# Ornamental counter bell

## Who it is for
Hotels, guest houses and shops with traditional interiors. Staff leave the counter, and a customer needs an obvious way to call them.

## What it is
A domed bell on an ornamental pedestal, rung by tapping a button on top. It stands loose on the counter and needs no power.

## Goals
- One clear ring for each brisk tap.
- A finger left on the button must not mute the ring.
- The button comes back up by itself.
- Scroll-and-leaf ornament that looks right from every side, with no screw heads or pin ends in view from above the counter.
- A warm golden metal finish that can be repolished for decades without wearing through.

## Targets
- Volume: 3,000 a year.
- Footprint: within a 90 mm circle.
- Height: 135 mm at most, button up.
- Mass: 350 g at most.
- Button travel: 8 mm at most.
- Slow, full press: 2 N at most.
- Hard slap: 50 N down on the button, even at its edge, without damage.
- Missed tap: 10 N straight down on the outer edge of the bell must not tip it over.

## Use and care
- Indoors and dry, with skin contact and metal polish.
- The dome must come off for polishing and go back without any adjustment.

## Open
Materials, processes, suppliers, the striking mechanism and the form of the stand are for the designer to propose.

**Design reasoning**

## What a tap asks of the bell

The finger gives a short downward push, but a gong rings best when struck sideways near its lip and left alone. So the mechanism has to turn a stroke of under 8 mm into a sideways blow and then let go. Two loads matter: 50 N on the button's edge, and 10 N on the rim of the gong.

Repolishing for decades rules out plated steel or zinc, because the plating would wear through. So the ornamental pieces are solid brass.

## Room for a striker under the dome

A central post is the simplest stand, but it fills the space where a clapper would hang. A hammer beside the post would need the post slotted, so that a push rod on the axis could reach it. I choose an open yoke: two legs rise from a collar through C-scrolls and leaves and meet in a bridge under the gong's crown. The clapper hangs between them and swings out square to the plane of the scrolls. Its pivot is 77 mm above the counter, 12 mm above the gong's lip, so the dome hides the pin.

The scrollwork alone is less than 7 mm thick and would look thin edge-on. So a second pair of leafy branches grows from the collar, square to the scrolls, and reaches 17 mm from the axis. These branches end 41 mm above the counter, below the bob's lowest point (77 − 35 = 42 mm), so that the rod and clapper can still go in.

## Turning 6 mm into a strike

A rod runs from the button down the bell's axis and pushes on a short arm of the clapper. The arm is 7 mm long and works 3 mm above and 3 mm below level, so a 6 mm stroke swings the clapper 2 × asin(3/7) = 51°. From rest, the bob needs 57° to reach the lip. With a 10 mm arm the same stroke gives only 35°, too little to carry the bob there. With a 5 mm arm it gives 74°, and the finger would press the bob against the gong.

The clapper is 35 mm from pivot to tip, five times the arm. Its stem is a slim 3.6 mm wide at the waist, but 8.2 mm deep in the plane of the swing. That gives a section modulus of about 31 mm³, against 4.6 mm³ for a round 3.6 mm stem.

## Letting go of the gong

The button lands on the guide nut while the bob is still about 2.5 mm short of the gong. Momentum carries the clapper the last 6.5°. For this the rod must let the arm run ahead, so its foot is bent into an oblong eye round a 2.5 mm bar on the arm. The eye is 4 mm high inside, which leaves 1.5 mm of slack; the bar uses 0.7 mm of it at the strike. A finger left on the button therefore can't hold the bob against the lip.

The price is that a very slow press is silent. The clapper's centre of mass, about 18 mm from the pivot, must still rise about 1.8 mm, which takes roughly 0.06 m/s at the button.

## Getting the button back up

A return spring would work, but it is one more piece to wear. Instead the arm is set so that the clapper rests 9° off vertical, and its weight lifts the rod and button. The 16 g clapper gives about 38 g·mm. The 4.2 g plunger on a 6.3 mm lever takes 27 g·mm. The difference is only about 0.02 N at the button, so the guide and pivot run dry and loose: 0.2 mm of play round the rod and 0.1 mm on the pin.

A lug under the bridge meets the flat of the eye and ends the return. It also keeps the rod from being pulled out. The bar wanders about 1 mm sideways as the arm turns; it can slide along the eye's flat, and a 2.6 mm bore through the yoke's top stud lets the 2 mm rod sway.

## Holding the gong by its crown

The gong is 71 mm across and 27 mm high, with an even 1.8 mm wall. It touches the stand only at the crown, between a 10 mm seat and the guide nut, so the lip is free to ring. A loose crown would buzz. The M6 × 0.75 stud's run-out is therefore 1.2 mm, inside the gong's thickness, and the nut's thread runs 2.2 mm past the stud's tip. The nut bears on the gong before either thread ends.

## A slap on the button's edge

Before the button lands, 50 N at its 6.2 mm radius bends the rod with 310 N·mm. On the 2 mm shank that is 310/0.785 = 395 MPa, so the rod is stainless spring wire drawn to about 1200 MPa. The full moment on the M2 thread's 1.51 mm core would give about 920 MPa. The thread therefore starts 1.6 mm inside the button, and a close socket takes the plain shank first.

Once the button lands, the force runs through nut, crown, yoke and base into the counter. The yoke's 6.4 mm neck sees less than 20 MPa.

## A foot wider than the gong

The base is 80 mm across and stands on a face that reaches 39.6 mm from the axis. The gong reaches 35.5 mm, so no downward press on it can tip the bell. A 50 mm foot would tip under 10 N at the gong's edge: 10 N × 10.5 mm against 3 N × 25 mm.

A solid base would weigh about 0.4 kg and break the mass limit alone. It is hollow, with a dome wall of about 2.5 mm.

## Casting, turning and bending at 3,000 a year

The base and gong are round and repeat well in gravity dies, followed by turning. The base needs draft in its hollow, a wall that thickens toward the feeder at the top, and a recess in the foot to hold it by while the outside is turned. Spinning the gong from sheet would save metal but thins the wall as it forms; turning a casting inside and out keeps the wall even.

The yoke and clapper are investment cast, since relief, fork and bar would take long to machine. The yoke's die splits in the plane of the scrolls, and its flanks swell toward that plane to release. It can't release the low branches that stand square to the scrolls, so they have a wax die of their own and are joined to the yoke's wax. All four castings are brass CC754S.

The guide nut and button are turned from C360 bar. The rod is cut, threaded and bent in one plane, then its point is ground to length from the eye. The pivot is a bought ISO 2338 dowel, 2.5 × 18 mm.

## Putting it together

1. Feed the rod up through the yoke's top stud.
2. Bring the clapper's bar into the eye, whose mouth faces the pivot.
3. Slip the pin through the right leg and the hub, and press it into the left leg. The bar can no longer leave the eye.
4. Screw the yoke into the base with thread lock.
5. Lower the gong on and tighten the guide nut dry.
6. Screw the button down with removable thread lock until its floor seats on the rod's point. This sets the stroke, so nothing is adjusted.

## Check against the brief

- **Footprint:** met, 80 mm against 90 mm.
- **Height:** met, 119.5 mm against 135 mm.
- **Mass:** met by calculation, about 0.32 kg against 0.35 kg; to be weighed.
- **Travel:** met, 6 mm against 8 mm.
- **Press force:** about 0.4 N without friction (0.157 N × 15.6 mm / 6.3 mm); to be tested with friction.
- **Self-return:** missed on paper. The clapper's reserve is 38 − 27 = 11 g·mm, but at a dry friction coefficient of 0.35 the pivot takes about 9 g·mm and the eye about 6 g·mm near the top of the return. The bob must be made heavy enough to beat both, with some to spare for the guide and for dirt or polish in it, and the return then tested.
- **Finger left on the button:** met, with about 2.5 mm clear.
- **Clear single ring:** to be tested.
- **50 N slap:** the steady load is carried. The impact is missed on paper and still to be tested: I estimate that the cast stem and the rod's eye start to yield when the button is driven at 1.5 to 2 m/s. 50 N through 6 mm is 0.3 J, and the moving parts act like 0.19 kg at the button, so they reach √(2 × 0.3/0.19) = 1.8 m/s. The stem's waist must be wider and the eye stronger, both sized for this blow, and the bob heavier, to lift the weight that the eye adds to the plunger; that costs some slimness, and the added weight must fit the 30 g left under the mass limit.
- **Missed tap:** met; the foot reaches 4.1 mm beyond the gong.
- **Fixings out of view:** met for any eye above the gong's lip; the pin is under the dome, and the nut and button are turned as ornament.
- **Ornament from every side:** missed in part; the second pair of branches fills out the lowest part of the yoke, but above them the scrollwork is less than 7 mm thick and looks thin when seen edge-on. The legs and C-scrolls must get deeper relief front and back, clear of the clapper, and a model must show whether that is enough.
- **Golden finish and repolishing:** met on the ornament, which is solid brass, but 6 mm of stainless rod shows below the raised button. Is that much steel acceptable to the buyer? The gong lifts off after the button and nut; the button then needs fresh thread lock.
- **Volume:** the processes suit 3,000 a year.

The model below still has the slim stem, the present eye and the present bob. It can't be released until all three have changed and the ornament looks right from every side.

design.py (build123d, millimetres) builds the pieces and their assembly, and ends with product, the parts list, where each made piece names the folder of its shop programs. Its other words: bodies: what moves as one, the first standing still; joins: how the copies of a body hold; joints: a tree, each at 0 in the pose drawn; holds_by: the pair that keeps a setting, or hand, or load; stops: copies that meet at the end of a range; followers: pushed along until they touch; order: each copy with the way it comes from, and how far; show: about six seconds of the product at work; yearly: how many are made in a year; spec: the ratings, loads, sizes and flows of such a product.

FILE: design.py
"""Brass counter bell: a plunger throws a hanging clapper against a gong on a cast scroll stand."""
from math import asin, cos, degrees, radians, sin, tan

from build123d import *


# Turned outlines are rows (radius, height). A third entry makes an arc to that row: its radius, or FLOW to carry on from the last edge.
FLOW = "tangent"
DRILL_POINT = tan(radians(31))  # height of a 118 degree point for each mm of radius

# Base
BASE_R, BASE_H, BASE_TOP_R = 40, 27, 5.4
BOSS_Z = 17  # ceiling of the hollow
BASE_RIM = [(BASE_R - 0.4, 0), (BASE_R, 0.4), (BASE_R, 1), (BASE_R - 0.8, 1.8, -0.8)]
BASE_OUTSIDE = [BASE_RIM[-1], (38.6, 1.8), (37.4, 2.9, -1.3), (36.4, 2.9), (36.3, 3.6), (30, 8.4, -13), (21.2, 10.6, FLOW),
                (21.2, 11.1), (20.4, 11.9, FLOW), (11, 18.6, 27), (BASE_TOP_R, BASE_H, FLOW)]
BASE_HOLLOW = [(0, BOSS_Z), (6, BOSS_Z), (8.8, 15.8, FLOW), (19.5, 8.8, FLOW), (27.5, 6.6, FLOW), (33.6, 0, FLOW)]
RECESS_R, RECESS_H = 34.5, 3  # turned in the foot, for the jaws that hold the base from inside
FOOT_THREAD, FOOT_PITCH, FOOT_STUD = 5, 0.8, 9  # M5 x 0.8
FOOT_RELIEF_D, FOOT_RELIEF = 5.5, 2  # counterbore over the stud's run-out

# Gong
GONG_R, GONG_H, GONG_Z, LIP_R = 35.5, 27, 65, 0.5
GONG_WALL, CROWN_R, CROWN_HOLE = 1.8, 6, 6.2
GONG_OUTSIDE = [(CROWN_HOLE / 2, GONG_H), (CROWN_R, GONG_H), (16.5, 25.5, FLOW), (29, 16.9, FLOW), (GONG_R, LIP_R, FLOW), (GONG_R - LIP_R, 0, LIP_R)]
GONG_INSIDE = [(CROWN_HOLE / 2, GONG_H - GONG_WALL), (CROWN_R, GONG_H - GONG_WALL), (16, 23.8, FLOW), (27.6, 15.8, FLOW),
               (GONG_R - GONG_WALL, LIP_R, FLOW), (GONG_R - GONG_WALL + LIP_R, 0, -LIP_R)]

# Yoke, at its heights above the counter
SEAT_Z = GONG_Z + GONG_H - GONG_WALL
SEAT_D, SEAT_H = 10, 4.2
TOP_THREAD, TOP_PITCH, TOP_STUD, STUD_BORE = 6, 0.75, 7.5, 2.6  # M6 x 0.75; the wide bore lets the rod's eye sway with the clapper's bar
RUN_OUT, STUD_CHAMFER = 1.2, 0.6  # on both studs
BRIDGE_Z = SEAT_Z - SEAT_H
LEG_IN, LEG_OUT, LEG_T, LEG_EDGE, LEG_FOOT = 5, 8.5, 4.5, 0.6, 63.5
LEG_INSIDE = [(0, BRIDGE_Z + 0.1), (2, BRIDGE_Z + 0.1), (LEG_IN, BRIDGE_Z - 2.9, FLOW), (LEG_IN, 75), (6.6, 69, FLOW), (8.3, LEG_FOOT, FLOW)]
LEG_OUTSIDE = [(0, SEAT_Z - 0.7), (4, SEAT_Z - 0.7), (LEG_OUT, SEAT_Z - 5.2, FLOW), (LEG_OUT, 75), (10.3, 69, FLOW), (12.3, LEG_FOOT, FLOW)]
PIVOT_Y, PIVOT_Z = -2.5, 77
PIN_D, PIN_TIGHT, PIN_SLIP, PIN_LEAD = 2.5, 2.48, 2.52, 2.9  # ISO 2338 m6: it slips through the right boss and is pressed into the left
PAD_IN, PAD_OUT, PAD_D = 3.6, 9, 6.4  # bosses for the pin
STOP_W = 4  # lug under the bridge: the flat of the rod's eye rests against it
COLLAR = [(5.6, BASE_H), (6.3, 28.3, -1.5), (4.5, 31.1, FLOW), (4.3, 31.6), (3.2, 34.2, 4), (3.3, 35.4, -0.8), (2.9, 35.9), (0, 38, -3.5)]
# Carved members, side by side round their outline: rows of x, z in the parting plane and x, z on the face
BRANCH_T, SCROLL_T = 5, 6.4
BRANCH = [[(0, 41.7, 0, 40.2), (2.9, 42.5, 3.6, 41.1), (4.4, 44.4, 5.7, 43.5), (4.8, 46.8, 6.6, 45.9)],
          [(4.8, 46.8, 6.6, 45.9), (8, 47.9, 9, 46.5), (11, 49.5, 12, 48), (14.5, 49.5, 14, 48.5)],
          [(14.5, 49.5, 14, 48.5), (15, 45, 14, 46.3)],
          [(15, 45, 14, 46.3), (12.7, 44.4, 11.5, 45.5), (11, 42.7, 9.3, 43.5), (9.2, 40, 7.4, 40.8), (6.7, 37.2, 5.3, 38.1), (4.1, 35.3, 3, 36.4), (0, 33, 0, 35.4)],
          [(0, 33, 0, 35.4), (0, 41.7, 0, 40.2)]]
SCROLL = [[(9.6, 56.4, 8.6, 58.8), (7.2, 55.6, 7.6, 56.9), (4.8, 56.5, 5.8, 57), (4, 58.6, 5.2, 58.6), (5.4, 61, 6.2, 60.2), (8.8, 61.7, 8.8, 60.8),
           (12.7, 60.3, 12.4, 59.7), (15.1, 57.4, 14.6, 57.2), (15.8, 54, 15.3, 54), (15.4, 50.3, 14.7, 50.6), (13.6, 46.4, 13.3, 47.6)],
          [(13.6, 46.4, 13.3, 47.6), (7, 46, 11.6, 47.9)],
          [(7, 46, 11.6, 47.9), (8.5, 48.6, 12.3, 49.4), (10.3, 50.6, 12.9, 51.3), (11, 53.6, 13, 54), (10.6, 55.4, 11.8, 57.1), (9.6, 56.4, 8.6, 58.8)]]
# The ribs on a scroll's back lie on an arc; the knob ends a branch
RIB_R, RIB_COUNT, RIB_ARC, RIB_CENTRE, RIB_FROM, RIB_SPAN = 2.5, 8, 13.4, (1.3, 53.2), -22, 56
KNOB_X, KNOB_Z, KNOB_D, KNOB_T = 14.7, 45.9, 3.6, 5.6
# The bud above a scroll, and the leaves on both faces of a branch: x, z, radius of the head and of the tail
BUD = ((11.2, 63.2, 3.1), (9.1, 63.2, 2.8))
LEAVES = [((12.1, 46.8, 1.25), (9.4, 44.6, 0.7)), ((7.9, 44.3, 1.2), (6.8, 42, 0.7)), ((5.3, 40.3, 1), (4.9, 38.3, 0.7)),
          ((4.7, 38, 0.9), (3, 36.7, 0.7)), ((1.25, 38.7, 1.4), (1, 37.4, 0.8))]
LEAF_Y = 2
# The low branches square to the scrolls, in the same rows. They stay below the bob, which comes down to PIVOT_Z - CLAPPER_L
FROND_T, FROND_LEAF_Y = 4, 1.5
FROND = [[(1, 38.4, 1, 37.6), (4, 38.8, 4, 38), (8, 40.3, 8, 39.4), (12, 41, 12, 40.1), (15.3, 39.8, 14.7, 39.2), (17.3, 37.2, 16.2, 37.8)],
         [(17.3, 37.2, 16.2, 37.8), (14.6, 37.6, 14.2, 38.2), (11.5, 37.1, 11.4, 37.9), (8, 35.5, 8, 36.4), (4.5, 33.2, 4.5, 34.2), (1, 32, 1, 33)],
         [(1, 32, 1, 33), (1, 38.4, 1, 37.6)]]
FROND_LEAVES = [((12.9, 39.3, 1.1), (10.6, 38.6, 0.7)), ((9, 38.1, 1.1), (7, 37, 0.7)), ((5.5, 36.3, 1), (4, 35.2, 0.7))]

# Guide nut
GUIDE_H = 15.5
GUIDE_OUTSIDE = [(5.7, 0), (5.9, 0.2), (5.9, 1.5), (5.35, 2.1), (4.1, 9.4, -9.5), (4, 12.2, FLOW), (4.75, GUIDE_H - 0.2, FLOW), (4.55, GUIDE_H)]
GUIDE_BORE, GUIDE_MOUTH, GUIDE_TAP, GUIDE_DRILL = 2.2, 2.6, 7.9, 9.1

# Button
STROKE, BUTTON_H = 6, 6
BUTTON_OUTSIDE = [(4.2, 0), (4.4, 0.2), (3.3, 1.4, -1.4), (2.75, 2.1, 0.7), (2.75, 3.5), (3.35, 4.1, FLOW), (5.8, 4.1), (6.2, 4.5, -0.4), (6.2, 5.5),
                  (5.7, BUTTON_H, -0.5)]
SOCKET_D, SOCKET_H = 2.02, 2  # holds the rod's plain shank, which takes the bending of a slap on the button's edge
BUTTON_TAP, BUTTON_FLOOR = 4.6, 5.2  # screwed home, the floor seats on the rod's point
BUTTON_Z = GONG_Z + GONG_H + GUIDE_H + STROKE

# Clapper, about its pivot
CLAPPER_L = 35
# The stem's rows are height, width and depth. It is deep in the plane of its swing, to bear the strike
STEM = [(-3, 4.6, 5.2), (-6, 5.2, 7.2), (-9, 4.4, 8), (-12, 3.6, 8.2), (-15, 4, 8.2), (-18, 5.6, 8), (-21, 6.4, 7.8), (-24, 6.8, 7.6)]
BOB = [(0, -CLAPPER_L), (0.9, -34.6, -1.2), (4.2, -30), (6.4, -28.8, 8), (7.1, -28, -0.9), (7.1, -26.5), (6.8, -25.9, FLOW), (3, -22.3, 18)]
HUB_D, HUB_W, HUB_BORE, HUB_NECK = 6, 6.8, 2.6, 3
ARM, ARM_W, BAR_D, BAR_RISE = 7, 5, 2.5, STROKE / 2  # the arm works equally above and below level
FORK_W, FORK_ROOT = 2.6, -2  # slot between the cheeks, for the rod's eye
HANG, STRIKE = 9, 57.3  # degrees: the tilt that carries the plunger, and the swing from there to the gong
ARM_ANGLE = HANG + degrees(asin(BAR_RISE / ARM))
DRIVEN = 2 * degrees(asin(BAR_RISE / ARM))  # the swing that the stroke gives

# Rod: its foot is bent into an oblong eye round the clapper's bar, with 1.5 of slack; the eye's mouth faces the pivot pin
ROD_D = 2
ROD_PITCH, ROD_THREAD, POINT_D, POINT_H = 0.4, 3.6, 1.5, 1.2  # M2 x 0.4 with a dog point, all inside the button
BEND_R, EYE_FLAT, EYE_TAIL = 3, 2.5, 4
EYE_Z = PIVOT_Z + BAR_RISE + BAR_D / 2 + ROD_D / 2
ROD_H = BUTTON_Z + BUTTON_FLOOR - EYE_Z


def contour(rows):
    """The lines and arcs through rows."""
    with BuildLine() as line:
        for start, (r, z, *arc) in zip(rows, rows[1:]):
            if not arc:
                edge = Line(start[:2], (r, z))
            elif arc[0] == FLOW:
                edge = TangentArc(start[:2], (r, z), tangent=edge % 1)
            else:
                edge = RadiusArc(start[:2], (r, z), arc[0])
    return line.line


def section(rows, other=None):
    """The upright face inside rows, or between rows and another outline; straight lines close it."""
    with BuildSketch(Plane.XZ) as sketch:
        with BuildLine():
            if other:
                add([contour([other[0], *rows, other[-1][:2]]), contour(other)])
            else:
                add(contour([*rows, rows[0]]))
        make_face()
    return sketch.sketch


def blind_hole(d, pitch, tapped, drilled, point=DRILL_POINT):
    """The outline of a tapped hole from the drill's point down to its mouth."""
    core = (d - pitch) / 2
    return [(0, drilled + core * point), (core, drilled), (core, tapped), (d / 2, tapped), (d / 2, 0)]


def carving(sides, thickness):
    """A member with flat faces and flanks that swell out to the parting plane."""
    with BuildPart() as member:
        for y, column in ((-thickness / 2, 2), (0, 0), (thickness / 2, 2)):
            with BuildSketch(Plane.XZ.offset(y)):
                with BuildLine():
                    for side in sides:
                        Spline([row[column:column + 2] for row in side])
                make_face()
        loft()
    return member.part


def leaf(head, tail, y):
    """A drop that tapers from a round head to a round tail."""
    (x, z, big), small = head, tail[2]
    way = Vector(tail[0] - x, 0, tail[1] - z)
    slope = asin((big - small) / way.length)
    with BuildPart() as part:
        revolve(section([(0, -big), (big * cos(slope), big * sin(slope), -big), (small * cos(slope), way.length + small * sin(slope)),
                         (0, way.length + small, FLOW)]), Axis.Z)
    return Plane((x, y, z), x_dir=(0, -1, 0), z_dir=way) * part.part


def stud(d, shoulder, tip):
    """The outline of a threaded stud from its tip's centre to its shoulder."""
    lead = STUD_CHAMFER if shoulder > tip else -STUD_CHAMFER
    return [(0, tip), (d / 2 - STUD_CHAMFER, tip), (d / 2, tip + lead), (d / 2, shoulder)]


def make_base():
    with BuildPart() as base:
        revolve(section([*BASE_HOLLOW, *BASE_RIM, *BASE_OUTSIDE[1:], (0, BASE_H)]), Axis.Z)
        with Locations((0, 0, BASE_H)):
            CounterBoreHole(FOOT_THREAD / 2, FOOT_RELIEF_D / 2, FOOT_RELIEF)
        Hole(RECESS_R, RECESS_H)
    return base.part


def make_gong():
    with BuildPart() as gong:
        revolve(section(GONG_OUTSIDE, GONG_INSIDE), Axis.Z)
    return gong.part


def make_scrollwork():
    """The yoke between its collar and its seat."""
    with BuildPart() as side:
        # Leg and half of the bridge, with the boss for the pin
        extrude(section(LEG_INSIDE, LEG_OUTSIDE), LEG_T / 2, both=True)
        fillet(side.edges().filter_by(Plane.XZ).filter_by(lambda edge: edge.center().X > 0.5 and edge.center().Z > LEG_FOOT + 1), LEG_EDGE)
        with BuildSketch(Plane.YZ.offset(PAD_IN)):
            SlotCenterPoint((PIVOT_Y / 2, PIVOT_Z), (PIVOT_Y, PIVOT_Z), PAD_D)
        extrude(amount=PAD_OUT - PAD_IN)
        # Bud, C-scroll with its ribbed back, and the branch with its knob and leaves
        add(leaf(*BUD, 0))
        add(carving(SCROLL, SCROLL_T))
        add(carving(BRANCH, BRANCH_T))
        with Locations(Plane.XZ * Pos(RIB_CENTRE)):
            with PolarLocations(RIB_ARC, RIB_COUNT, RIB_FROM, RIB_SPAN, endpoint=True):
                Sphere(RIB_R, rotation=(0, 0, 180))
        with BuildSketch(Plane.XY.offset(KNOB_Z)):
            with Locations((KNOB_X, 0)):
                SlotOverall(KNOB_T, KNOB_D, rotation=90)
            split(bisect_by=Plane.YZ.offset(KNOB_X), keep=Keep.BOTTOM)
        revolve(axis=Axis((KNOB_X, 0, KNOB_Z), (0, 1, 0)))
        for head, tail in LEAVES:
            add(leaf(head, tail, LEAF_Y))
            mirror(leaf(head, tail, LEAF_Y), about=Plane.XZ)
        split(bisect_by=Plane.YZ)
        mirror(about=Plane.YZ)
    return side.part


def make_frond():
    """One of the low branches, drawn along X."""
    with BuildPart() as frond:
        add(carving(FROND, FROND_T))
        for head, tail in FROND_LEAVES:
            for y in (-FROND_LEAF_Y, FROND_LEAF_Y):
                add(leaf(head, tail, y))
    return frond.part


def make_stop():
    """The lug under the yoke's seat."""
    with BuildPart() as stop:
        with BuildSketch(Plane.XY.offset(BRIDGE_Z)):
            Circle(SEAT_D / 2)
            with Locations((0, BEND_R)):
                Rectangle(STOP_W, SEAT_D, align=(Align.CENTER, Align.MIN), mode=Mode.INTERSECT)
        extrude(amount=EYE_Z + ROD_D / 2 - BRIDGE_Z)
    return stop.part


def make_yoke():
    with BuildPart() as yoke:
        add([make_scrollwork(), make_stop()])
        # Collar with the stud for the base
        revolve(section([*stud(FOOT_THREAD, BASE_H, BASE_H - FOOT_STUD), *COLLAR]), Axis.Z)
        # Low branches, square to the scrolls
        for turn in (90, -90):
            add(Location((0, 0, 0), (0, 0, turn)) * make_frond())
        # Seat for the gong, hollow stud for the guide nut, and the holes for the pin
        revolve(section([*stud(TOP_THREAD, SEAT_Z, SEAT_Z + TOP_STUD), (SEAT_D / 2, SEAT_Z), (SEAT_D / 2, BRIDGE_Z), (0, BRIDGE_Z)]), Axis.Z)
        with Locations((0, 0, SEAT_Z + TOP_STUD)):
            Hole(STUD_BORE / 2, TOP_STUD + SEAT_H)
        with Locations(Plane.YZ.offset(PAD_OUT) * Pos(PIVOT_Y, PIVOT_Z)):
            Hole(PIN_TIGHT / 2)
            CounterSinkHole(PIN_SLIP / 2, PIN_LEAD / 2, PAD_OUT, 90)
    return yoke.part


def make_clapper(bored=True):
    arm = Vector(ARM, 0).rotate(Axis.Z, ARM_ANGLE)
    with BuildPart() as clapper:
        # Hub and arm, slotted into two cheeks that the bar joins
        with BuildSketch(Plane.YZ):
            SlotCenterPoint((0, -HUB_NECK / 2), (0, 0), HUB_D)
            SlotCenterPoint(arm / 2, arm, ARM_W)
        extrude(amount=HUB_W / 2, both=True)
        with BuildSketch(Plane.XY.offset(FORK_ROOT)):
            Rectangle(FORK_W, 3 * ARM)
        extrude(amount=2 * ARM, mode=Mode.SUBTRACT)
        with Locations(Plane.YZ * Pos(arm)):
            Cylinder(BAR_D / 2, FORK_W)
        # Stem and bob
        for z, width, depth in STEM:
            with BuildSketch(Plane.XY.offset(z)):
                SlotOverall(depth, width, rotation=90)
        loft()
        revolve(section([*BOB, (0, BOB[-1][1])]), Axis.Z)
        if bored:
            with Locations(Plane.YZ):
                Hole(HUB_BORE / 2)
    return clapper.part


def make_guide():
    with BuildPart() as guide:
        revolve(section([*blind_hole(TOP_THREAD, TOP_PITCH, GUIDE_TAP, GUIDE_DRILL), *GUIDE_OUTSIDE, (0, GUIDE_H)]), Axis.Z)
        with Locations((0, 0, GUIDE_H)):
            CounterSinkHole(GUIDE_BORE / 2, GUIDE_MOUTH / 2, counter_sink_angle=90)
    return guide.part


def make_button():
    with BuildPart() as button:
        revolve(section([*blind_hole(ROD_D, ROD_PITCH, BUTTON_TAP, BUTTON_FLOOR, point=0), *BUTTON_OUTSIDE, (0, BUTTON_H)]), Axis.Z)
        Hole(SOCKET_D / 2, SOCKET_H)
    return button.part


def make_rod():
    shank, far = ROD_H - POINT_H, BEND_R + EYE_FLAT
    wire = contour([(0, shank), (0, BEND_R), (BEND_R, 0, FLOW), (far, 0), (far, -2 * BEND_R, FLOW), (far - EYE_TAIL, -2 * BEND_R)])
    with BuildPart() as rod:
        with BuildSketch(Plane.XY.offset(shank)):
            Circle(ROD_D / 2)
        sweep(path=Plane.YZ * wire)
        with BuildSketch(Plane.XY.offset(shank)):
            Circle(POINT_D / 2)
        extrude(amount=POINT_H)
    return rod.part


def make_pin():
    # The bought dowel pin, ISO 2338
    with BuildPart() as pin:
        Cylinder(PIN_D / 2, 2 * PAD_OUT, align=(Align.CENTER, Align.CENTER, Align.MIN))
        chamfer(pin.edges().filter_by(GeomType.CIRCLE), PIN_D / 10)
    return pin.part


if __name__ == "__main__":
    assembly = Compound(children=[
        Location((0, 0, 0)) * make_base(),  # Base-1
        Location((0, 0, 0)) * make_yoke(),  # Yoke-1
        Location((0, 0, GONG_Z)) * make_gong(),  # Gong-1
        Location((0, 0, GONG_Z + GONG_H)) * make_guide(),  # Guide nut-1
        Location((0, 0, BUTTON_Z)) * make_button(),  # Button-1
        Location((0, 0, EYE_Z)) * make_rod(),  # Rod-1
        Location((0, PIVOT_Y, PIVOT_Z), (-HANG, 0, 0)) * make_clapper(),  # Clapper-1
        Location((-PAD_OUT, PIVOT_Y, PIVOT_Z), (0, 90, 0)) * make_pin(),  # Pivot pin-1
    ])


def thread(male, d, pitch, start, end):
    return {"male": male, "d": d, "pitch": pitch, "from": [0, 0, start], "to": [0, 0, end]}


product = {
    "name": "Brass counter bell",
    "yearly": 3000,
    "pieces": {
        "Base": {"folder": "base", "material": "brass CC754S", "finish": "brass", "threads": [thread(False, FOOT_THREAD, FOOT_PITCH, BASE_H - FOOT_RELIEF, BOSS_Z)]},
        "Yoke": {"folder": "yoke", "material": "brass CC754S", "finish": "brass",
                 "threads": [thread(True, FOOT_THREAD, FOOT_PITCH, BASE_H - FOOT_STUD, BASE_H - RUN_OUT), thread(True, TOP_THREAD, TOP_PITCH, SEAT_Z + TOP_STUD, SEAT_Z + RUN_OUT)]},
        "Gong": {"folder": "gong", "material": "brass CC754S", "finish": "brass"},
        "Guide nut": {"folder": "guide_nut", "material": "brass C360", "finish": "brass", "threads": [thread(False, TOP_THREAD, TOP_PITCH, 0, GUIDE_TAP)]},
        "Button": {"folder": "button", "material": "brass C360", "finish": "brass", "threads": [thread(False, ROD_D, ROD_PITCH, SOCKET_H, BUTTON_TAP)]},
        "Rod": {"folder": "rod", "material": "stainless spring steel 301", "finish": "stainless steel",  # drawn to about 1200 MPa, like spoke wire
                "threads": [thread(True, ROD_D, ROD_PITCH, ROD_H - POINT_H, ROD_H - ROD_THREAD)]},
        "Clapper": {"folder": "clapper", "material": "brass CC754S", "finish": "brass"},
        "Pivot pin": {"bought": f"ISO2338 {PIN_D}x{2 * PAD_OUT}", "material": "stainless steel 303", "finish": "stainless steel"},
    },
    # The glue is a removable thread lock on two screwed joints. The guide nut goes on dry, so that the gong can be tightened or taken off
    "joins": [["Button-1", "Rod-1", "glue"], ["Yoke-1", "Base-1", "glue"], ["Pivot pin-1", "Yoke-1", "press"]],
    "bodies": {"stand": ["Base-1", "Yoke-1", "Gong-1", "Guide nut-1", "Pivot pin-1"], "plunger": ["Rod-1", "Button-1"], "clapper": ["Clapper-1"]},
    # The eye drives the clapper until the button lands on the guide nut. Momentum carries it on through the eye's slack to the lip,
    # so a finger left on the button can't choke the ring. The clapper's weight then lifts the plunger until the eye meets the yoke's lug.
    "joints": [
        {"name": "press", "type": "slide", "on": "stand", "moves": "plunger", "at": [0, 0, BUTTON_Z], "axis": [0, 0, -1], "range": [0, STROKE], "holds_by": "hand"},
        {"name": "swing", "type": "hinge", "on": "stand", "moves": "clapper", "at": [0, PIVOT_Y, PIVOT_Z], "axis": [-1, 0, 0], "range": [0, STRIKE]},
    ],
    "followers": [{"joint": "swing", "between": ["Clapper-1", "Rod-1"], "toward": -1}],
    "stops": [{"joint": "press", "at": 0, "between": ["Rod-1", "Yoke-1"]}, {"joint": "press", "at": STROKE, "between": ["Button-1", "Guide nut-1"]},
              {"joint": "swing", "at": STRIKE, "between": ["Clapper-1", "Gong-1"]}],

    "order": [
        {"group": "works", "steps": [
            {"put": ["Yoke-1"]},
            {"put": ["Rod-1"], "path": [[0, 0, -33], [0, -20, 0]]},
            {"put": ["Clapper-1"], "from": [0, -1, 0], "travel": 25},
            {"put": ["Pivot pin-1"], "from": [1, 0, 0], "travel": 25}]},  # by hand as far as the left boss, then pressed with that boss on an anvil
        {"put": ["Base-1"]},
        {"put": ["@works"], "from": [0, 0, 1], "travel": 15},
        {"put": ["Gong-1"], "from": [0, 0, 1], "travel": 55},
        {"put": ["Guide nut-1"], "from": [0, 0, 1], "travel": 30},
        {"put": ["Button-1"], "from": [0, 0, 1], "travel": 10},
    ],
    "show": [{"move": {"press": 0, "swing": 0}, "seconds": 0.01}, {"move": {"press": STROKE, "swing": DRIVEN}, "seconds": 1},
             {"move": {"swing": STRIKE}, "seconds": 0.3}, {"move": {"swing": DRIVEN}, "seconds": 0.4}, {"move": {"press": 0, "swing": 0}, "seconds": 1.3}] * 2,
    "spec": {"size": [2 * BASE_R, 2 * BASE_R, BUTTON_Z + BUTTON_H], "grams": 320,
             "work": [{"drive": "press", "by": "finger", "out": "swing", "travel": DRIVEN}],
             "loads": [{"on": "Button-1", "newtons": 50, "way": [0, 0, -1], "at": [0, 0, BUTTON_Z + BUTTON_H]}, {"joint": "press", "newtons": 50}]},
}
